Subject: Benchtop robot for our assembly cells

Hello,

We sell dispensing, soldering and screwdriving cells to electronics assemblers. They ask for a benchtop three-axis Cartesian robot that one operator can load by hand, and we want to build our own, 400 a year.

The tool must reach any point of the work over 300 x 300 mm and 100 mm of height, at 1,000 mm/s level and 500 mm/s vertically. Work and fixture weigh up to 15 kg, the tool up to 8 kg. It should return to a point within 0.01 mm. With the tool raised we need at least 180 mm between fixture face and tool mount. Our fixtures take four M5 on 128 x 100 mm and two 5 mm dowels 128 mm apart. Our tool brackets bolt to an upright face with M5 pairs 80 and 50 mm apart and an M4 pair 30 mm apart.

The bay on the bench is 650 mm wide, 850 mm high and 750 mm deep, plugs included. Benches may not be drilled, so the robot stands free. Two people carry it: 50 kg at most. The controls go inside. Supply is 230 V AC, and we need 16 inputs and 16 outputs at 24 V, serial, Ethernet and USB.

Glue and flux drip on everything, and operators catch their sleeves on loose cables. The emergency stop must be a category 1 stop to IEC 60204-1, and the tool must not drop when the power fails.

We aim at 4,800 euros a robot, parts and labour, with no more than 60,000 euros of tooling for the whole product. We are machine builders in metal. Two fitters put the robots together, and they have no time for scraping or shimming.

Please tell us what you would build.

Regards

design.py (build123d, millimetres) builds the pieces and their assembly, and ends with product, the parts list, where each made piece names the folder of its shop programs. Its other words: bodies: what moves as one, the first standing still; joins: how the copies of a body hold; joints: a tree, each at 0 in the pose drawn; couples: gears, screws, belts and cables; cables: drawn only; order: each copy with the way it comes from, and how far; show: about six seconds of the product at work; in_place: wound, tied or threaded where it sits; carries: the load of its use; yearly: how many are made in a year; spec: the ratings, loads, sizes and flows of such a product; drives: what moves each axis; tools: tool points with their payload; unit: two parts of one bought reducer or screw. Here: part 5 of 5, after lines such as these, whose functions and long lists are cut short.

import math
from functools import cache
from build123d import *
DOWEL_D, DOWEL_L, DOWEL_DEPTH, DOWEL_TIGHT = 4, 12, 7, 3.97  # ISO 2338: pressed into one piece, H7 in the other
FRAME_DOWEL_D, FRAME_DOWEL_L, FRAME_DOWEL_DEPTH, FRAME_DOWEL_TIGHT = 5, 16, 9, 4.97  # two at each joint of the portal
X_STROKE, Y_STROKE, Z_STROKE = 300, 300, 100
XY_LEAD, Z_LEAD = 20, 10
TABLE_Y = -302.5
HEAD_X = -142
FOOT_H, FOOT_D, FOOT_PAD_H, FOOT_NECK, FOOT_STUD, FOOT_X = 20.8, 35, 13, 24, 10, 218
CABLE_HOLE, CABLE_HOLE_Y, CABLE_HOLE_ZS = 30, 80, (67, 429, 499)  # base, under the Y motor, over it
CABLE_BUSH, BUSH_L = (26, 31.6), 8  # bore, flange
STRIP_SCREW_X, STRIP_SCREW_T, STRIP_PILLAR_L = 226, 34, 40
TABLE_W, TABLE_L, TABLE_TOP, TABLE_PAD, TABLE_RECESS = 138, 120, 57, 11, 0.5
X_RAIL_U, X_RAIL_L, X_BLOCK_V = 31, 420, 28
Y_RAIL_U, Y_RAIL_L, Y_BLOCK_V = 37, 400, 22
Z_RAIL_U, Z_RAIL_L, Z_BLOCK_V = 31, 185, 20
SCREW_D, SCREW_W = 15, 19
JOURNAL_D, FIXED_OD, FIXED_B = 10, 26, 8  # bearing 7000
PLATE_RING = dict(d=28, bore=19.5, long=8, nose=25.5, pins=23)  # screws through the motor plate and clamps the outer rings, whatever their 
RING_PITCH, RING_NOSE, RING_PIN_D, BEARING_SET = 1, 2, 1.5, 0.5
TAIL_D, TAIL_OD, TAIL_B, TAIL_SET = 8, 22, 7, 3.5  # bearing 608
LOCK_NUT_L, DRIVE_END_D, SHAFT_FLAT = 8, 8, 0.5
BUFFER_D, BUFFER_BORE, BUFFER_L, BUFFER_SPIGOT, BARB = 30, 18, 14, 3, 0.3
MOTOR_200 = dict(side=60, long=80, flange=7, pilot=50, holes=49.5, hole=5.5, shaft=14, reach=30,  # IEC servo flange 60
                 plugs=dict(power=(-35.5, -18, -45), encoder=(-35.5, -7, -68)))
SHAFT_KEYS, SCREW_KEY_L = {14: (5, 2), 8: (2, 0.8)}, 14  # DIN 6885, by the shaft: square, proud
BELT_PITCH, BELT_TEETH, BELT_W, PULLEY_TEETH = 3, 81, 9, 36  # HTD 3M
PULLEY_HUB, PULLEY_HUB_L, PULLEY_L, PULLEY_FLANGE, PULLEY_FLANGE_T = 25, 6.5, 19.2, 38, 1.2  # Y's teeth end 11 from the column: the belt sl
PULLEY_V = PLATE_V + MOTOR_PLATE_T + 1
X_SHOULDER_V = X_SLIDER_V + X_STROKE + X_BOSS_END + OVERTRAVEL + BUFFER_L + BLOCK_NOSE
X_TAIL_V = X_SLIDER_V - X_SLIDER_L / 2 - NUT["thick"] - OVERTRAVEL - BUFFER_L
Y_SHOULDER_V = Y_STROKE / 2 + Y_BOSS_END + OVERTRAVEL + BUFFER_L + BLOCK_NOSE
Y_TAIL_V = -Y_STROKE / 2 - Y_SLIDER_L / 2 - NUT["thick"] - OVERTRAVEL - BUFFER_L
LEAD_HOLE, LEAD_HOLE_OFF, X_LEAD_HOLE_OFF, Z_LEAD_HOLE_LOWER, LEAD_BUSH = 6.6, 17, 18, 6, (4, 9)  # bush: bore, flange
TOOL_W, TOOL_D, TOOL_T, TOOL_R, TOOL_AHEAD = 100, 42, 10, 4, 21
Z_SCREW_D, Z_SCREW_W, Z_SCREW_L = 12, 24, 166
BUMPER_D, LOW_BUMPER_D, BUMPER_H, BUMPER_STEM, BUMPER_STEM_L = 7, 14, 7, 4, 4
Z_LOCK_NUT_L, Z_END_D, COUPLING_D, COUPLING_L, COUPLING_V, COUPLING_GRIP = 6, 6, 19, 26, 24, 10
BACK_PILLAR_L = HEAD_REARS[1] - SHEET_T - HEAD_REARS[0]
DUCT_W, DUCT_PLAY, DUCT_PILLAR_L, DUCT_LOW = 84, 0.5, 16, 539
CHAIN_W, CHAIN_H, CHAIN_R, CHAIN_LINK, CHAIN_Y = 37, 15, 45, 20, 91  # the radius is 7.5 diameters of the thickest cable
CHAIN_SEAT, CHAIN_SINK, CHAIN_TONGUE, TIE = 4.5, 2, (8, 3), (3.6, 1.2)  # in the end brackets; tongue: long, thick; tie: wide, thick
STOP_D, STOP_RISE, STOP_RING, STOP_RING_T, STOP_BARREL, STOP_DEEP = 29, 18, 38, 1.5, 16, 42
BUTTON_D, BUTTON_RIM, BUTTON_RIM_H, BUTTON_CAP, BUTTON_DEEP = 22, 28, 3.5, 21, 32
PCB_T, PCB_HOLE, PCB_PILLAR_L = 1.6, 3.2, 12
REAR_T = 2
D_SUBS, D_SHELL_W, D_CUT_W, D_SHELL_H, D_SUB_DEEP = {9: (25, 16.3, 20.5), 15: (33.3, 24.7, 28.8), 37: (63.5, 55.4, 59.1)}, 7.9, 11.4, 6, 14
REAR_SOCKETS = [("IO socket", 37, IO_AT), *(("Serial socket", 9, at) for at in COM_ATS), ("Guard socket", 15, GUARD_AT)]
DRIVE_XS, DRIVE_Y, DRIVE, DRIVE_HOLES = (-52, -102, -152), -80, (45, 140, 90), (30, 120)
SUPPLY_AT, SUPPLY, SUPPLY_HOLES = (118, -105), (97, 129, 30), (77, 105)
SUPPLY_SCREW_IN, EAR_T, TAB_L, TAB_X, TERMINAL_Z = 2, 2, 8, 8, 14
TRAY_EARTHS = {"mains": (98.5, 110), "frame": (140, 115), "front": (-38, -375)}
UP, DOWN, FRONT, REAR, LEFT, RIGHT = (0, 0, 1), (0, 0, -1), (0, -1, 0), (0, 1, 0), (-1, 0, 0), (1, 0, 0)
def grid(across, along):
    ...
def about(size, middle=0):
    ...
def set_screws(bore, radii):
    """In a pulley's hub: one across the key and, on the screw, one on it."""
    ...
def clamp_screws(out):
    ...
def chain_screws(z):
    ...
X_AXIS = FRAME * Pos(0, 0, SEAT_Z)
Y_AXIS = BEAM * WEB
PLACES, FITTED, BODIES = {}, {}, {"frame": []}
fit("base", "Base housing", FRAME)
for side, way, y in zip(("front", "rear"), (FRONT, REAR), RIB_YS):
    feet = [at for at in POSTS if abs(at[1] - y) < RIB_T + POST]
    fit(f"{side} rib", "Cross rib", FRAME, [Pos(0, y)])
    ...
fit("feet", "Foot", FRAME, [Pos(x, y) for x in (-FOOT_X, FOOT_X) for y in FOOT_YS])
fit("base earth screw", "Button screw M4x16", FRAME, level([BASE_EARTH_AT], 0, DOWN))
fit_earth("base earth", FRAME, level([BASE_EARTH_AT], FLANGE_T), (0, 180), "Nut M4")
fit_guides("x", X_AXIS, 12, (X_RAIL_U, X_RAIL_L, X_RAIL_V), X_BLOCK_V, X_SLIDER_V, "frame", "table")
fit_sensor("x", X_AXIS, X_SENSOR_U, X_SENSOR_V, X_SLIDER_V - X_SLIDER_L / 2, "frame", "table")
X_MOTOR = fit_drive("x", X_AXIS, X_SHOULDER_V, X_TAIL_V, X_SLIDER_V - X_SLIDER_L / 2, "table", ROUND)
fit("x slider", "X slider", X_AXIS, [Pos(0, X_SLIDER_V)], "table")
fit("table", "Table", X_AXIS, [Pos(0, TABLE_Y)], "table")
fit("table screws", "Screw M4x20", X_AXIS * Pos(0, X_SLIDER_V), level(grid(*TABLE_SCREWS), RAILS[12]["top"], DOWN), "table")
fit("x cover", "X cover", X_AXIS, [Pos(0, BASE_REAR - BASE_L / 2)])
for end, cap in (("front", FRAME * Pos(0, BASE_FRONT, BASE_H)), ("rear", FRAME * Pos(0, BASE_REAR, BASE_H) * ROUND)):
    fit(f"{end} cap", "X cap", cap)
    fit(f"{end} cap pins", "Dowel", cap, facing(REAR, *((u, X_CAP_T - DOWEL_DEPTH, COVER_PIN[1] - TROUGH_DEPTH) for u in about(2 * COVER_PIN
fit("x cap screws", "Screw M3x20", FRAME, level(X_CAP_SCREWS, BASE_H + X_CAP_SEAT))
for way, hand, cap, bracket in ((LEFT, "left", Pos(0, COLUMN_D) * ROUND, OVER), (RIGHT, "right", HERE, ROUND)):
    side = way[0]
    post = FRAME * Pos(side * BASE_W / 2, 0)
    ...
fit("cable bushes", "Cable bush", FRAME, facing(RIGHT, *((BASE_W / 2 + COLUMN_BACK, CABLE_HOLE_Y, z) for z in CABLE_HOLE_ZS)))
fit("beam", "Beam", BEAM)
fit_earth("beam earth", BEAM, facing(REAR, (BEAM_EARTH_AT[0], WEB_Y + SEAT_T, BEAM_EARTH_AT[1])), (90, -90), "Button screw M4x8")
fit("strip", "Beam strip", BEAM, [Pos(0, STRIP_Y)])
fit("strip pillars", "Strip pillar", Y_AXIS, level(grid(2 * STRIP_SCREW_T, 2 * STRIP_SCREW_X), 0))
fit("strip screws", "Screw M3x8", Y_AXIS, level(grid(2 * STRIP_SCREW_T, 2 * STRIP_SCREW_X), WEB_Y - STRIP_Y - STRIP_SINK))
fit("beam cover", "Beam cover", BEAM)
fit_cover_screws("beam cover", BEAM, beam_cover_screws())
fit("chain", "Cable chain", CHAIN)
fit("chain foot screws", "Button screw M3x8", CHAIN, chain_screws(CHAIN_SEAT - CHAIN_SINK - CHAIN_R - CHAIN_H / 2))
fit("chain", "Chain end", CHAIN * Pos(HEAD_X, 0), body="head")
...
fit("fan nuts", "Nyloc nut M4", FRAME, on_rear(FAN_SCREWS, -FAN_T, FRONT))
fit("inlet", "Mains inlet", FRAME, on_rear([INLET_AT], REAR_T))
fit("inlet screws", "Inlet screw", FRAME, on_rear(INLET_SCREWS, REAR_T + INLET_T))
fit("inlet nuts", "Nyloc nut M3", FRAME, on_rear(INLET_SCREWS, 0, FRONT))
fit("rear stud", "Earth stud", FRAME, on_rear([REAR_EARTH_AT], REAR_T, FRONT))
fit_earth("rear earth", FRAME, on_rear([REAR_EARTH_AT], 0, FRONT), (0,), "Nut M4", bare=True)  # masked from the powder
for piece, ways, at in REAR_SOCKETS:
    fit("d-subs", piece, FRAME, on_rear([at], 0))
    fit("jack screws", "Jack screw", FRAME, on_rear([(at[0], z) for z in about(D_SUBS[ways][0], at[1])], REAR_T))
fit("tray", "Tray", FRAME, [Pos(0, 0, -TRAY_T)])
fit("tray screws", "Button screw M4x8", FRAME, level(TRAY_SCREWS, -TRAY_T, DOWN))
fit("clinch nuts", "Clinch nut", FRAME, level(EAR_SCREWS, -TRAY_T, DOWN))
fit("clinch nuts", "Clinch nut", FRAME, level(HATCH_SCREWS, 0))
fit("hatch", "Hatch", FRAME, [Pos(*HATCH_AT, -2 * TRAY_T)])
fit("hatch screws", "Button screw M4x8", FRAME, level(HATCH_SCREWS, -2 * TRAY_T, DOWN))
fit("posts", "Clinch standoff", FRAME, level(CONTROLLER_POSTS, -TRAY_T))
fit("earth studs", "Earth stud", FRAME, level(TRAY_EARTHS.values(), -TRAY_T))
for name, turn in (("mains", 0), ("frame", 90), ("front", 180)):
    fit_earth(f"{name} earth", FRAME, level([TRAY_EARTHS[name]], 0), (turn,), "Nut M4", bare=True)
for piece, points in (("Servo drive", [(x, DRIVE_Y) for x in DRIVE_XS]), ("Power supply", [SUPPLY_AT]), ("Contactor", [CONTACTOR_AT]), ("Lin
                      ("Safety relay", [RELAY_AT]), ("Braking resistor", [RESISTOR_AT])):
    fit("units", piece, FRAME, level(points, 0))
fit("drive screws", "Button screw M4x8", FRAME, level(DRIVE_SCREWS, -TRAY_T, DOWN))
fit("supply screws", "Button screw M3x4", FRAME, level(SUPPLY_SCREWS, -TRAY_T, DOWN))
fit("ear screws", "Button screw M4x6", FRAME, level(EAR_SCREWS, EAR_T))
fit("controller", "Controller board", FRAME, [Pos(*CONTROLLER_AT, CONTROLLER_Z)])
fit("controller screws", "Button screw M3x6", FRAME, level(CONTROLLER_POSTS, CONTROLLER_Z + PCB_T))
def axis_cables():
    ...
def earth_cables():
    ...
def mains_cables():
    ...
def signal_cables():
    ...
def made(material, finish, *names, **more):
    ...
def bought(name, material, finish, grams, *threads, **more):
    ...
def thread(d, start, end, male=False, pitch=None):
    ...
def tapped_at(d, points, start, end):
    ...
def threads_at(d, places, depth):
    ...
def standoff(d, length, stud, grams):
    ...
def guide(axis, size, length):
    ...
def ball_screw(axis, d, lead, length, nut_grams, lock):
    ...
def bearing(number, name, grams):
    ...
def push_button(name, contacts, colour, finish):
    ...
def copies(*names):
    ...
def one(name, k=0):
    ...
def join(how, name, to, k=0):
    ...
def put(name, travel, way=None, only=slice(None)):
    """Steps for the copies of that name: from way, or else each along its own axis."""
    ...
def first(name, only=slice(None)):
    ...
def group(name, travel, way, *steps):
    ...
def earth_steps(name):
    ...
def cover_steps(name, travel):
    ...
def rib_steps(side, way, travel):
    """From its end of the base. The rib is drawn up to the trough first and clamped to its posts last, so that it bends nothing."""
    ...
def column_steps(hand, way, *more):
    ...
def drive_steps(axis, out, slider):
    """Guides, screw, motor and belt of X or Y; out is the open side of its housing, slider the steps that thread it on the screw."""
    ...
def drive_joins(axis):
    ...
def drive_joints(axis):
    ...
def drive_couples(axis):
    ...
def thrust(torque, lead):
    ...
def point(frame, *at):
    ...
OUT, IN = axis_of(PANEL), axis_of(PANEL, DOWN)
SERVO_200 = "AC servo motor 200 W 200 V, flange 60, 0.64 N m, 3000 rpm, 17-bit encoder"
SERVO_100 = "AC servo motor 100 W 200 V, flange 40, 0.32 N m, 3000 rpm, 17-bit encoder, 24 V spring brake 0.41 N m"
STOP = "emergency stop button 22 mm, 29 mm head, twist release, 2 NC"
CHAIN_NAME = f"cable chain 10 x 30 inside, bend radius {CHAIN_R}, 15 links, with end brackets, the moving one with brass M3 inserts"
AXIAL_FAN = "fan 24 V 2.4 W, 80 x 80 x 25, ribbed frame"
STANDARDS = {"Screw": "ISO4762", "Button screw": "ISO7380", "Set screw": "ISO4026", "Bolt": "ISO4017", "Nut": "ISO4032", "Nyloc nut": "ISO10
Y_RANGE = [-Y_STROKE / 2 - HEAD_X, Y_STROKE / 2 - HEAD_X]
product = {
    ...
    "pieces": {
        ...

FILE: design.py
        **made("free-cutting steel 11SMnPb30", "blackened steel", "Plate ring", threads=[thread(PLATE_RING["d"], RING_NOSE, PLATE_RING["long"], True, RING_PITCH)]),
        **made("stainless steel 304", "stainless steel", "Sensor flag"),
        **made("ABS", "#e2e2e2 plastic", "Column cap"),
        **made("PET", "#e4e2d8 plastic", "Overlay"),
        **made("FR4", "green plastic", "Controller board", "Display board", "Port board"),
        **{name: {"bought": f"{STANDARDS[kind]} {size}"} for name in PLACES for kind, _, size in [name.rpartition(" ")] if kind in STANDARDS and size[0] == "M"},
        "Inlet screw": {"bought": "ISO10642 M3x10"},
        "Dowel": {"bought": f"ISO2338 {DOWEL_D}x{DOWEL_L}"},
        "Frame dowel": {"bought": f"ISO2338 {FRAME_DOWEL_D}x{FRAME_DOWEL_L}"},
        **{name: bought(f"dowel pin {d} m6 x {length} with a diamond head f7, hardened and ground", "steel", "bright steel", grams)
           for name, d, length, grams in (("Diamond pin", DOWEL_D, DOWEL_L, 1), ("Frame diamond pin", FRAME_DOWEL_D, FRAME_DOWEL_L, 2))},
        "Bezel stud": {"bought": "STUD M3x8"},
        "Earth stud": {"bought": "STUD M4x10"},
        "Clinch nut": {"bought": "CLINCH M4"},
        "Clinch standoff": {"bought": "STANDOFF M3x12"},
        "Strip pillar": standoff(3, STRIP_PILLAR_L, 6, 8), "Back pillar": standoff(4, BACK_PILLAR_L, 8, 18), "Duct pillar": standoff(4, DUCT_PILLAR_L, 8, 5),
        "Board pillar": bought("hexagon spacer M3 x 12, tapped through, brass", "brass", "brass", 2, thread(3, 0, PCB_PILLAR_L)),
        "Circlip": bought("shaft circlip DIN 471 8 x 0.8, groove 7.6 x 0.9", "spring steel", "blackened spring steel", 0.24, flexible=True),
        "Foot": bought("rubber foot with stud 35 x 23, M8 x 10, 60 kg", "rubber", "black rubber", 38, thread(8, 0, FOOT_STUD, True)),
        **guide("X", 12, X_RAIL_L), **guide("Y", 15, Y_RAIL_L), **guide("Z", 12, Z_RAIL_L),
        **ball_screw("X", SCREW_D, XY_LEAD, X_SHOULDER_V - X_TAIL_V, 190, thread(JOURNAL_D, 2 * FIXED_B - 2, PULLEY_V, True, 1)),
        **ball_screw("Y", SCREW_D, XY_LEAD, Y_SHOULDER_V - Y_TAIL_V, 190, thread(JOURNAL_D, 2 * FIXED_B - 2, PULLEY_V, True, 1)),
        **ball_screw("Z", Z_SCREW_D, Z_LEAD, Z_SCREW_L, 120, thread(TAIL_D, 2 * TAIL_B - 2, 2 * TAIL_B + Z_LOCK_NUT_L + 1, True, 1)),
        **bearing(7000, "angular contact ball bearing 7000, 10 x 26 x 8, sealed, one of a matched preloaded pair", 19),
        **bearing(708, "angular contact ball bearing 708, 8 x 22 x 7, sealed, one of a matched preloaded pair", 12),
        **{f"Bearing 608 {part} ring": {"bought": "BEARING 608"} for part in ("outer", "inner")},
        "Lock nut M10": bought("bearing lock nut M10 x 1", "steel", "blackened steel", 10, thread(JOURNAL_D, 0, LOCK_NUT_L, pitch=1)),
        "Lock nut M8": bought("bearing lock nut M8 x 1", "steel", "blackened steel", 5, thread(TAIL_D, 0, Z_LOCK_NUT_L, pitch=1)),
        "Parallel key": bought(f"parallel key DIN 6885 A, 2 x 2 x {SCREW_KEY_L}", "steel", "bright steel", 0.4),
        "Buffer": bought(f"push-in urethane buffer bush {BUFFER_D} x {BUFFER_BORE} x {BUFFER_L}, 85 Shore A, barbed", "TPU", "orange rubber", 8),
        "Bumper": bought("push-in urethane bumper 7 x 7, barbed", "TPU", "orange rubber", 0.4),
        "Low bumper": bought(f"push-in urethane bumper {LOW_BUMPER_D} x {BUMPER_H}, 85 Shore A, barbed", "TPU", "orange rubber", 1.3),
        **{name: bought(f"ribbed rubber cable grommet for a {hole} mm hole, bore {bore}", "rubber", "black rubber", grams)
           for name, hole, (bore, _), grams in (("Cable bush", CABLE_HOLE, CABLE_BUSH, 2.3), ("Lead bush", LEAD_HOLE, LEAD_BUSH, 0.3))},
        "Cable tie": bought("nylon cable tie, 3.6 wide and 150 long, closed round a flat bundle", "PA6", "white plastic", 0.6),
        "Servo motor": bought(SERVO_200, "aluminium", "black paint", 735), "Servo motor shaft": bought(SERVO_200, "steel", "bright steel", 85),
        "Brake motor": bought(SERVO_100, "aluminium", "black paint", 625), "Brake motor shaft": bought(SERVO_100, "steel", "bright steel", 33),
        **{name: bought(f"timing pulley HTD 3M, {PULLEY_TEETH} teeth, {BELT_W} mm belt, one flange, bore {bore} with keyway", "aluminium 6061", "aluminium", grams,
                        *threads_at(4, set_screws(bore, [PULLEY_HUB / 2] * 2), (PULLEY_HUB - bore) / 2))
           for name, bore, grams in (("Screw pulley", DRIVE_END_D, 38), ("Motor pulley", MOTOR_200["shaft"], 32))},
        "Belt": bought(f"timing belt round-tooth 3 mm, {BELT_W} wide, endless, {BELT_TEETH * BELT_PITCH} long, {BELT_TEETH} teeth", "rubber", "black rubber", 4.8, flexible=True),
        "Coupling": bought("clamping disc coupling 19 x 26, bores 6 and 8, 1 N m", "aluminium", "aluminium", 16, *threads_at(2.5, clamp_screws(-0.4), 5.5)),
        "Home sensor": bought("slotted optical sensor 24 V, 5 mm gap, NPN", "PBT", "black plastic", 4),
        "Cable chain": bought(CHAIN_NAME, "PA6", "black plastic", 60),
        "Chain end": bought(CHAIN_NAME, "PA6", "black plastic", 6, *threads_at(3, chain_screws(CHAIN_R + CHAIN_H / 2), CHAIN_SEAT)),
        "Stop body": bought(STOP, "PA6", "#e8dc18 plastic", 12, thread(BUTTON_D, -1, -STOP_BARREL, True, 1)),
        "Stop head": bought(STOP, "PA6", "#e00c0c plastic", 7), "Stop contacts": bought(STOP, "PA6", "grey plastic", 22),
        **push_button("Start", 2, "green", "#70d830 plastic"), **push_button("Dispense", 1, "white", "white plastic"),
        "Panel nut": bought("hex lock nut M22x1, 26 across flats, 3 high", "brass", "nickel", 5, thread(BUTTON_D, 0, 3, pitch=1)),
        "Display": bought("LED display module, two digits, 30 x 30, 5 V", "PC", "#1c1c1c plastic", 9),
        "Lamp": bought("LED 3 mm on a spacer, 2 V 10 mA", "epoxy", "#202020 plastic", 0.3),
        "Key": bought("tactile switch 12 x 12 with a round cap", "PA6", "#a4a4a6 plastic", 1.5),
        "USB socket": bought("USB A socket, board mount", "steel", "nickel", 2),
        "LAN socket": bought("RJ45 socket with magnetics, board mount", "steel", "nickel", 6),
        "Pendant socket": bought("half-pitch ribbon socket, 14 way, board mount", "zinc", "nickel", 8),
        **{piece: bought(f"D-sub socket, {ways} way, panel mount", "steel", "nickel", round(3.5 + 0.4 * ways), *tapped_at(3, [(0, y) for y in about(D_SUBS[ways][0])], 0, -4))
           for piece, ways, _ in REAR_SOCKETS},
        "Jack screw": bought("D-sub jack screw M3 x 6", "brass", "nickel", 0.8, thread(3, 0, -REAR_T - 4, True)),
        "Mains inlet": bought("IEC appliance inlet with switch and fuse T6.3 A, C14, 10 A, screwed", "PA6", "black plastic", 30),
        "Fan": bought(AXIAL_FAN, "PBT", "black plastic", 44), "Fan rotor": bought(AXIAL_FAN, "PBT", "dark grey plastic", 30),
        "Fan guard": bought("wire finger guard for an 80 mm fan", "steel", "chrome", 14),
        "Servo drive": bought("AC servo drive 230 V, 200 W, 1.6 A rated, 5.8 A peak, two-channel safe torque off with a monitor output, dynamic braking, brake output, settings under a password",
                              "aluminium", "dark grey plastic", 650, *tapped_at(4, grid(*DRIVE_HOLES), 0, 8)),
        "Power supply": bought("switching power supply 230 V to 24 V, 108 W, 4.5 A, enclosed", "aluminium", "aluminium", 340, *tapped_at(3, grid(*SUPPLY_HOLES), 0, SUPPLY_SCREW_IN)),
        "Contactor": bought("mini contactor 230 V 9 A, coil 24 V 3 W", "PA6", "grey plastic", 220),
        "Safety relay": bought("safety relay 24 V 2 W, two channels, PL e, monitored reset, one contact at once and two after 0.2 s, 5 A", "PA6", "#e8dc18 plastic", 210),
        "Line filter": bought("mains line filter 250 V 10 A", "steel", "nickel", 110),
        "Braking resistor": bought("braking resistor 50 ohm 60 W, aluminium housed", "aluminium", "aluminium", 70),
        "Ring terminal": bought("insulated ring terminal M4, 1.5 mm2", "copper", "red plastic", 1),
        "Toothed washer": bought("toothed lock washer M4, DIN 6797 A, 4.3 x 8 x 0.5", "spring steel", "zinc steel", 0.1),
        "Toothed washer M6": bought("toothed lock washer M6, DIN 6797 A, 6.4 x 11 x 0.7", "spring steel", "zinc steel", 0.3),
    },
    "bodies": BODIES,
    "joins": [
        *drive_joins("x"), *drive_joins("y"), *join("press", "z nose bumper", "z motor block"), *join("press", "z low bumper", "z stop"),
        *join("press", "front cap pins", "front cap"), *join("press", "rear cap pins", "rear cap"),
        *join("press", "base dowels", "base"), *join("press", "beam dowels", "beam"), *join("press", "slider dowels", "y slider"), *join("press", "arm dowels", "arms"),
        *join("press", "z block dowels", "z motor block"), *join("press", "ram dowels", "z carriage"), *join("press", "tool dowels", "ram"),
        *join("clamp", "coupling", "z ball screw"), *join("clamp", "coupling", "z motor", 1),
        *join("weld", "head wing", "head cover"), *join("weld", "head top", "head cover"), *join("weld", "head top", "head wing"),
        *join("glue", "front panel", "console"), *join("glue", "overlay", "front panel"),  # adhesive film; the buttons' nuts clamp both as well
        *join("press", "bezel studs", "bezel"), *join("solder", "display parts", "display board"), *join("solder", "sockets", "port board"),
        *join("press", "clinch nuts", "tray"), *join("press", "posts", "tray"), *join("press", "earth studs", "tray"), *join("press", "rear stud", "rear panel"),
        *join("press", "cable bushes", "right column"), *join("press", "x lead bush", "base"), *join("press", "y lead bush", "beam"), *join("press", "z lead bush", "backbone"),
        *join("glue", "pads", "head back"), *([tie, end, "tie"] for tie, end in zip(copies("ties"), copies("chain"))),
    ],
    "joints": [
        {"name": "x", "type": "slide", "on": "frame", "moves": "table", "at": point(X_AXIS, 0, TABLE_Y, SCREW_W), "axis": list(REAR), "range": [0, X_STROKE]},
        {"name": "y", "type": "slide", "on": "frame", "moves": "head", "at": point(Y_AXIS, 0, HEAD_X, SCREW_W), "axis": list(RIGHT), "range": Y_RANGE},
        {"name": "z", "type": "slide", "on": "head", "moves": "ram", "at": point(Z_CARRIAGE, 0, 0, Z_SCREW_W), "axis": list(DOWN), "range": [0, Z_STROKE]},
        *drive_joints("x"), *drive_joints("y"),
        {"name": "z screw", "type": "hinge", "on": "head", "moves": "z screw", "at": point(Z_SPINDLE, 0, 0, 0), "axis": list(UP)},
    ],
    "couples": [*drive_couples("x"), *drive_couples("y"), {"follows": "z screw", "drive": "z", "ratio": 360 / Z_LEAD, "between": copies("z ball screw"), "unit": True}],
    # X and Y give 181 N rated and 537 N at peak. The drives are set to speed up and stop at 8 m/s2 at most, which their rated thrust gives at full load:
    # the head then tips the robot with 57 N m against the 89 that hold it, and the table pulls with 136 N against the feet's grip of 350.
    # Ram and payload weigh 95 N: about half of Z's 181 N, and 0.136 N m on its brake, which holds three times that.
    "drives": [
        *({"joint": axis, "by": copies(f"{axis} motor"), "rated": thrust(0.64, XY_LEAD), "peak": thrust(1.9, XY_LEAD), "speed": 1000} for axis in "xy"),
        {"joint": "z", "by": copies("z motor"), "rated": thrust(0.32, Z_LEAD), "peak": thrust(0.95, Z_LEAD), "speed": 500, "brake": True},
    ],
    "tools": [{"on": one("tool plate"), "at": point(TOOL, 0, -TOOL_AHEAD, TOOL_T / 2), "payload_kg": 8},
              {"on": one("table"), "at": point(X_AXIS, 0, TABLE_Y, TABLE_TOP), "payload_kg": 15}],
    # Rails and what hangs on them
    #   230 V AC, 3 A: inlet (fuse T6.3 A in the live core, two-pole switch) > line filter > 24 V supply, and > contactor > the three drives,
    #     looped with their DC links. The braking resistor hangs on the Y drive.
    #   Earth: two leads from the inlet, to the rear panel and to the tray, each on a stud of its own. From the tray's other studs > console, and > base > beam > head.
    #     Filter, supply and drives are earthed by the bare tray, the motors by a core of their cables; columns, beam cover, duct and head covers by toothed washers.
    #   24 V DC, 4.5 A: supply > controller (blade fuse 3 A). 5 V 1 A and 3.3 V 0.5 A: regulators on the controller, for its logic, the display board and the port board.
    #   X and Y motors (1.6 A, 4.8 A peak), Z motor (1.1 A, 3.3 A peak): a drive each, by the orange cables (4 x 0.75 mm2); encoders by the blue ones.
    #     A grey cable gives each drive step, direction, enable and both safe torque off channels, and brings back its alarm, its brake output and its torque off monitor.
    #   Stop, category 1: each of the safety relay's two channels runs through a closed contact of the stop button, the pendant socket and the guard socket.
    #     Bridging plugs, packed loose like the mains cord, stand in for a pendant or guard that isn't used. The yellow cable joins relay and controller.
    #     The relay's first contact blocks step and enable, so that the drives brake, and takes the Z brake's supply. 0.2 s later the other two take both
    #     safe torque off channels. Only the start button resets it, through the drives' torque off monitors in series.
    #     The drives' mains stay on, as a guard opens at every loading: the controller holds the contactor's coil (0.13 A) and lets go on a drive's alarm.
    #   Z brake (24 V, 0.3 A): a transistor on the controller, open only while the Z drive reports torque. Brake and coil have 33 V suppressors, to drop out in 20 ms.
    #   Fan (0.1 A): the controller's 24 V. Three home sensors, start and dispense buttons: optocouplers on the controller.
    #   16 inputs and 16 short-proof outputs: behind optocouplers, on the user's own 24 V or on a fused 0.5 A of the robot's. I/O, RS-232, RS-485 and guard: the D-subs.
    #   Y and Z cables climb the right column; Z power, encoder, brake, sensor and earth go on through the chain and the duct.
    "cables": [*axis_cables(), *mains_cables(), *earth_cables(), *signal_cables()],
    # The tray is wired on the bench, and goes in while both ends of the base are open. The frame's cables, pulled in after the chain and before the pads, are then
    # plugged into the drives through the hatch and into the controller from the front. Console and rear panel are plugged and earthed lying before and behind
    # the base, on their service loops. The order has no steps for cables
    "order": [
        *first("base"), *rib_steps("rear", REAR, 150), *rib_steps("front", FRONT, 180), *put("feet", 30, DOWN), *put("base earth screw", 20), *earth_steps("base"),
        *drive_steps("x", UP, put("x slider", 520, REAR)), *put("table", 60, UP), *put("table screws", 140),
        *group("front cap", 40, FRONT, first("front cap"), put("front cap pins", 20)), *put("x cover", 530, REAR),
        *group("rear cap", 40, REAR, first("rear cap"), put("rear cap pins", 20)), *put("x cap screws", 40),
        *put("nut bars", 130, REAR), *put("base dowels", 20), *column_steps("right", RIGHT, put("cable bushes", 20, LEFT)),
        {"group": "bridge", "steps": [
            *first("beam"), *put("beam dowels", 20), *drive_steps("y", FRONT, group("y carriage", 520, RIGHT, first("y slider"), put("slider dowels", 20))),
            *put("strip pillars", 70), *earth_steps("beam"), *group("upper arm", 60, FRONT, first("arms", slice(1)), put("arm dowels", 20)), *put("arms", 60, FRONT, slice(1, 2)),
            *put("arm screws", 70), *put("strip", 40, FRONT), *put("strip screws", 30)]},
        {"put": ["@bridge"], "path": [[-25, 0, 0], [0, -160, 0]]}, *put("right beam bolts", 70),
        *column_steps("left", LEFT), *put("left beam bolts", 70), *put("column caps", 30, UP), *put("column cap screws", 40),
        *group("backbone unit", 40, FRONT, first("backbone"), put("z rails", 30, FRONT), put("z rail screws", 30), put("z lead bush", 20), earth_steps("head"),
               group("lower stop", 50, FRONT, first("z stop"), put("z low bumper", 15)), put("z stop screws", 30)),
        *put("backbone bolts", 60), *put("z blocks 0", 220, UP), *put("z blocks 1", 220, UP), *put("z sensor", 50, FRONT), *put("z sensor screws", 50),
        *group("z screw unit", 70, FRONT,
               first("z ball screw"), group("carriage", 130, UP, first("z carriage"), put("ram dowels", 20)), put("z nut screws", 140), put("z flag", 40, UP), put("z flag screws", 40),
               group("z fixed end", 100, UP, first("z motor block"), put("z nose bumper", 15), put("z block dowels", 20)),
               put("z bearing 0", 80, UP), put("z bearing 1", 80, UP), put("z lock nut", 70, UP), put("bearing ring", 70, UP), put("coupling", 60, UP),
               put("z motor", 40, UP), put("z motor screws", 140), put("clamp screws", 30)),
        *put("z block screws", 50), *put("z motor block screws", 50),
        *group("ram unit", 40, FRONT, first("ram"), put("tool dowels", 20), put("tool plate", 20, DOWN), put("tool screws", 30)), *put("ram screws", 40),
        *put("chain", 130, UP), *put("chain foot screws", 130), *put("back pillars", 30), *put("head back", 60, REAR), *put("back washers", 20), *put("duct pillars", 30),
        *put("pads", 30, REAR), *put("duct", 90, REAR), *cover_steps("duct", 30), *put("chain head screws", 30), {"put": copies("ties"), "in_place": "tied"},
        *put("beam cover", 90, REAR), *cover_steps("beam cover", 20),
        *group("head shell", 170, FRONT, first("head cover"), put("head wing", 20, LEFT), put("head top", 20, UP)), *cover_steps("head", 20),
        *group("tray unit", 130, DOWN, first("tray"), put("clinch nuts", 10), put("posts", 20, DOWN), put("earth studs", 20, DOWN),
               put("units", 130), put("drive screws", 20), put("supply screws", 20), put("ear screws", 130), put("controller", 20), put("controller screws", 20)),
        *put("tray screws", 20), *(step for name in TRAY_EARTHS for step in earth_steps(name)), *put("hatch", 20, DOWN), *put("hatch screws", 20),
        *put("corner caps", 30, FRONT), *put("corner screws", 90),
        *group("console unit", 100, FRONT,
               first("console"), put("console earth screw", 20), earth_steps("console"),
               [{"group": "ports", "steps": [*first("port board"), *put("sockets", 20, UP), *put("port pillars", 20), *put("port board screws", 20)]},
                {"put": ["@ports"], "path": [[0, 14, 0], [0, 0, 5], [0, 70, 0]]}], put("port floor screws", 20),
               group("panel", 30, OUT, first("front panel"), put("overlay", 10, OUT), group("bezel", 20, OUT, first("bezel"), put("bezel studs", 20, OUT)), put("bezel nuts", 20),
                     put("display pillars", 20), group("display", 30, IN, first("display board"), put("display parts", 20)), put("display screws", 20)),
               put("stop", 30), put("start", 50), put("dispense", 50), put("panel nuts", 40), put("stop contacts", 30, IN)),
        *put("console screws", 50),
        *group("rear unit", 50, REAR, first("rear panel"), put("rear stud", 20, REAR), earth_steps("rear"),
               put("fan", 20), put("fan guard", 20), put("fan screws", 50), put("fan nuts", 20),
               put("inlet", 50), put("inlet screws", 20), put("inlet nuts", 40), put("d-subs", 20, FRONT), put("jack screws", 20)),
        *put("rear screws", 20),
    ],
    "show": [
        {"move": {"x": 130, "y": 90}, "seconds": 1}, {"move": {"z": 100}, "seconds": 0.6}, {"move": {"y": 195}, "seconds": 0.6}, {"move": {"x": 240}, "seconds": 0.6},
        {"move": {"y": 90}, "seconds": 0.6}, {"move": {"x": 130}, "seconds": 0.6}, {"move": {"z": 0}, "seconds": 0.5},
        {"move": {"x": X_STROKE, "y": Y_RANGE[1]}, "seconds": 0.9}, {"move": {"x": 0, "y": 0}, "seconds": 1.1},
    ],
    "carries": [{"on": [one("table")], "newtons": 150}, {"on": [one("tool plate")], "newtons": 80}],
    "spec": {"size": [597.3, 554, 769.8], "grams": 44000, "volts": 230, "watts": 700,
             "loads": [{"on": one("tool plate"), "newtons": thrust(0.95, Z_LEAD), "way": list(UP)},  # Z at its peak on the work
                       {"on": one("table"), "newtons": thrust(0.95, Z_LEAD) + 150, "way": list(DOWN)}]},
}
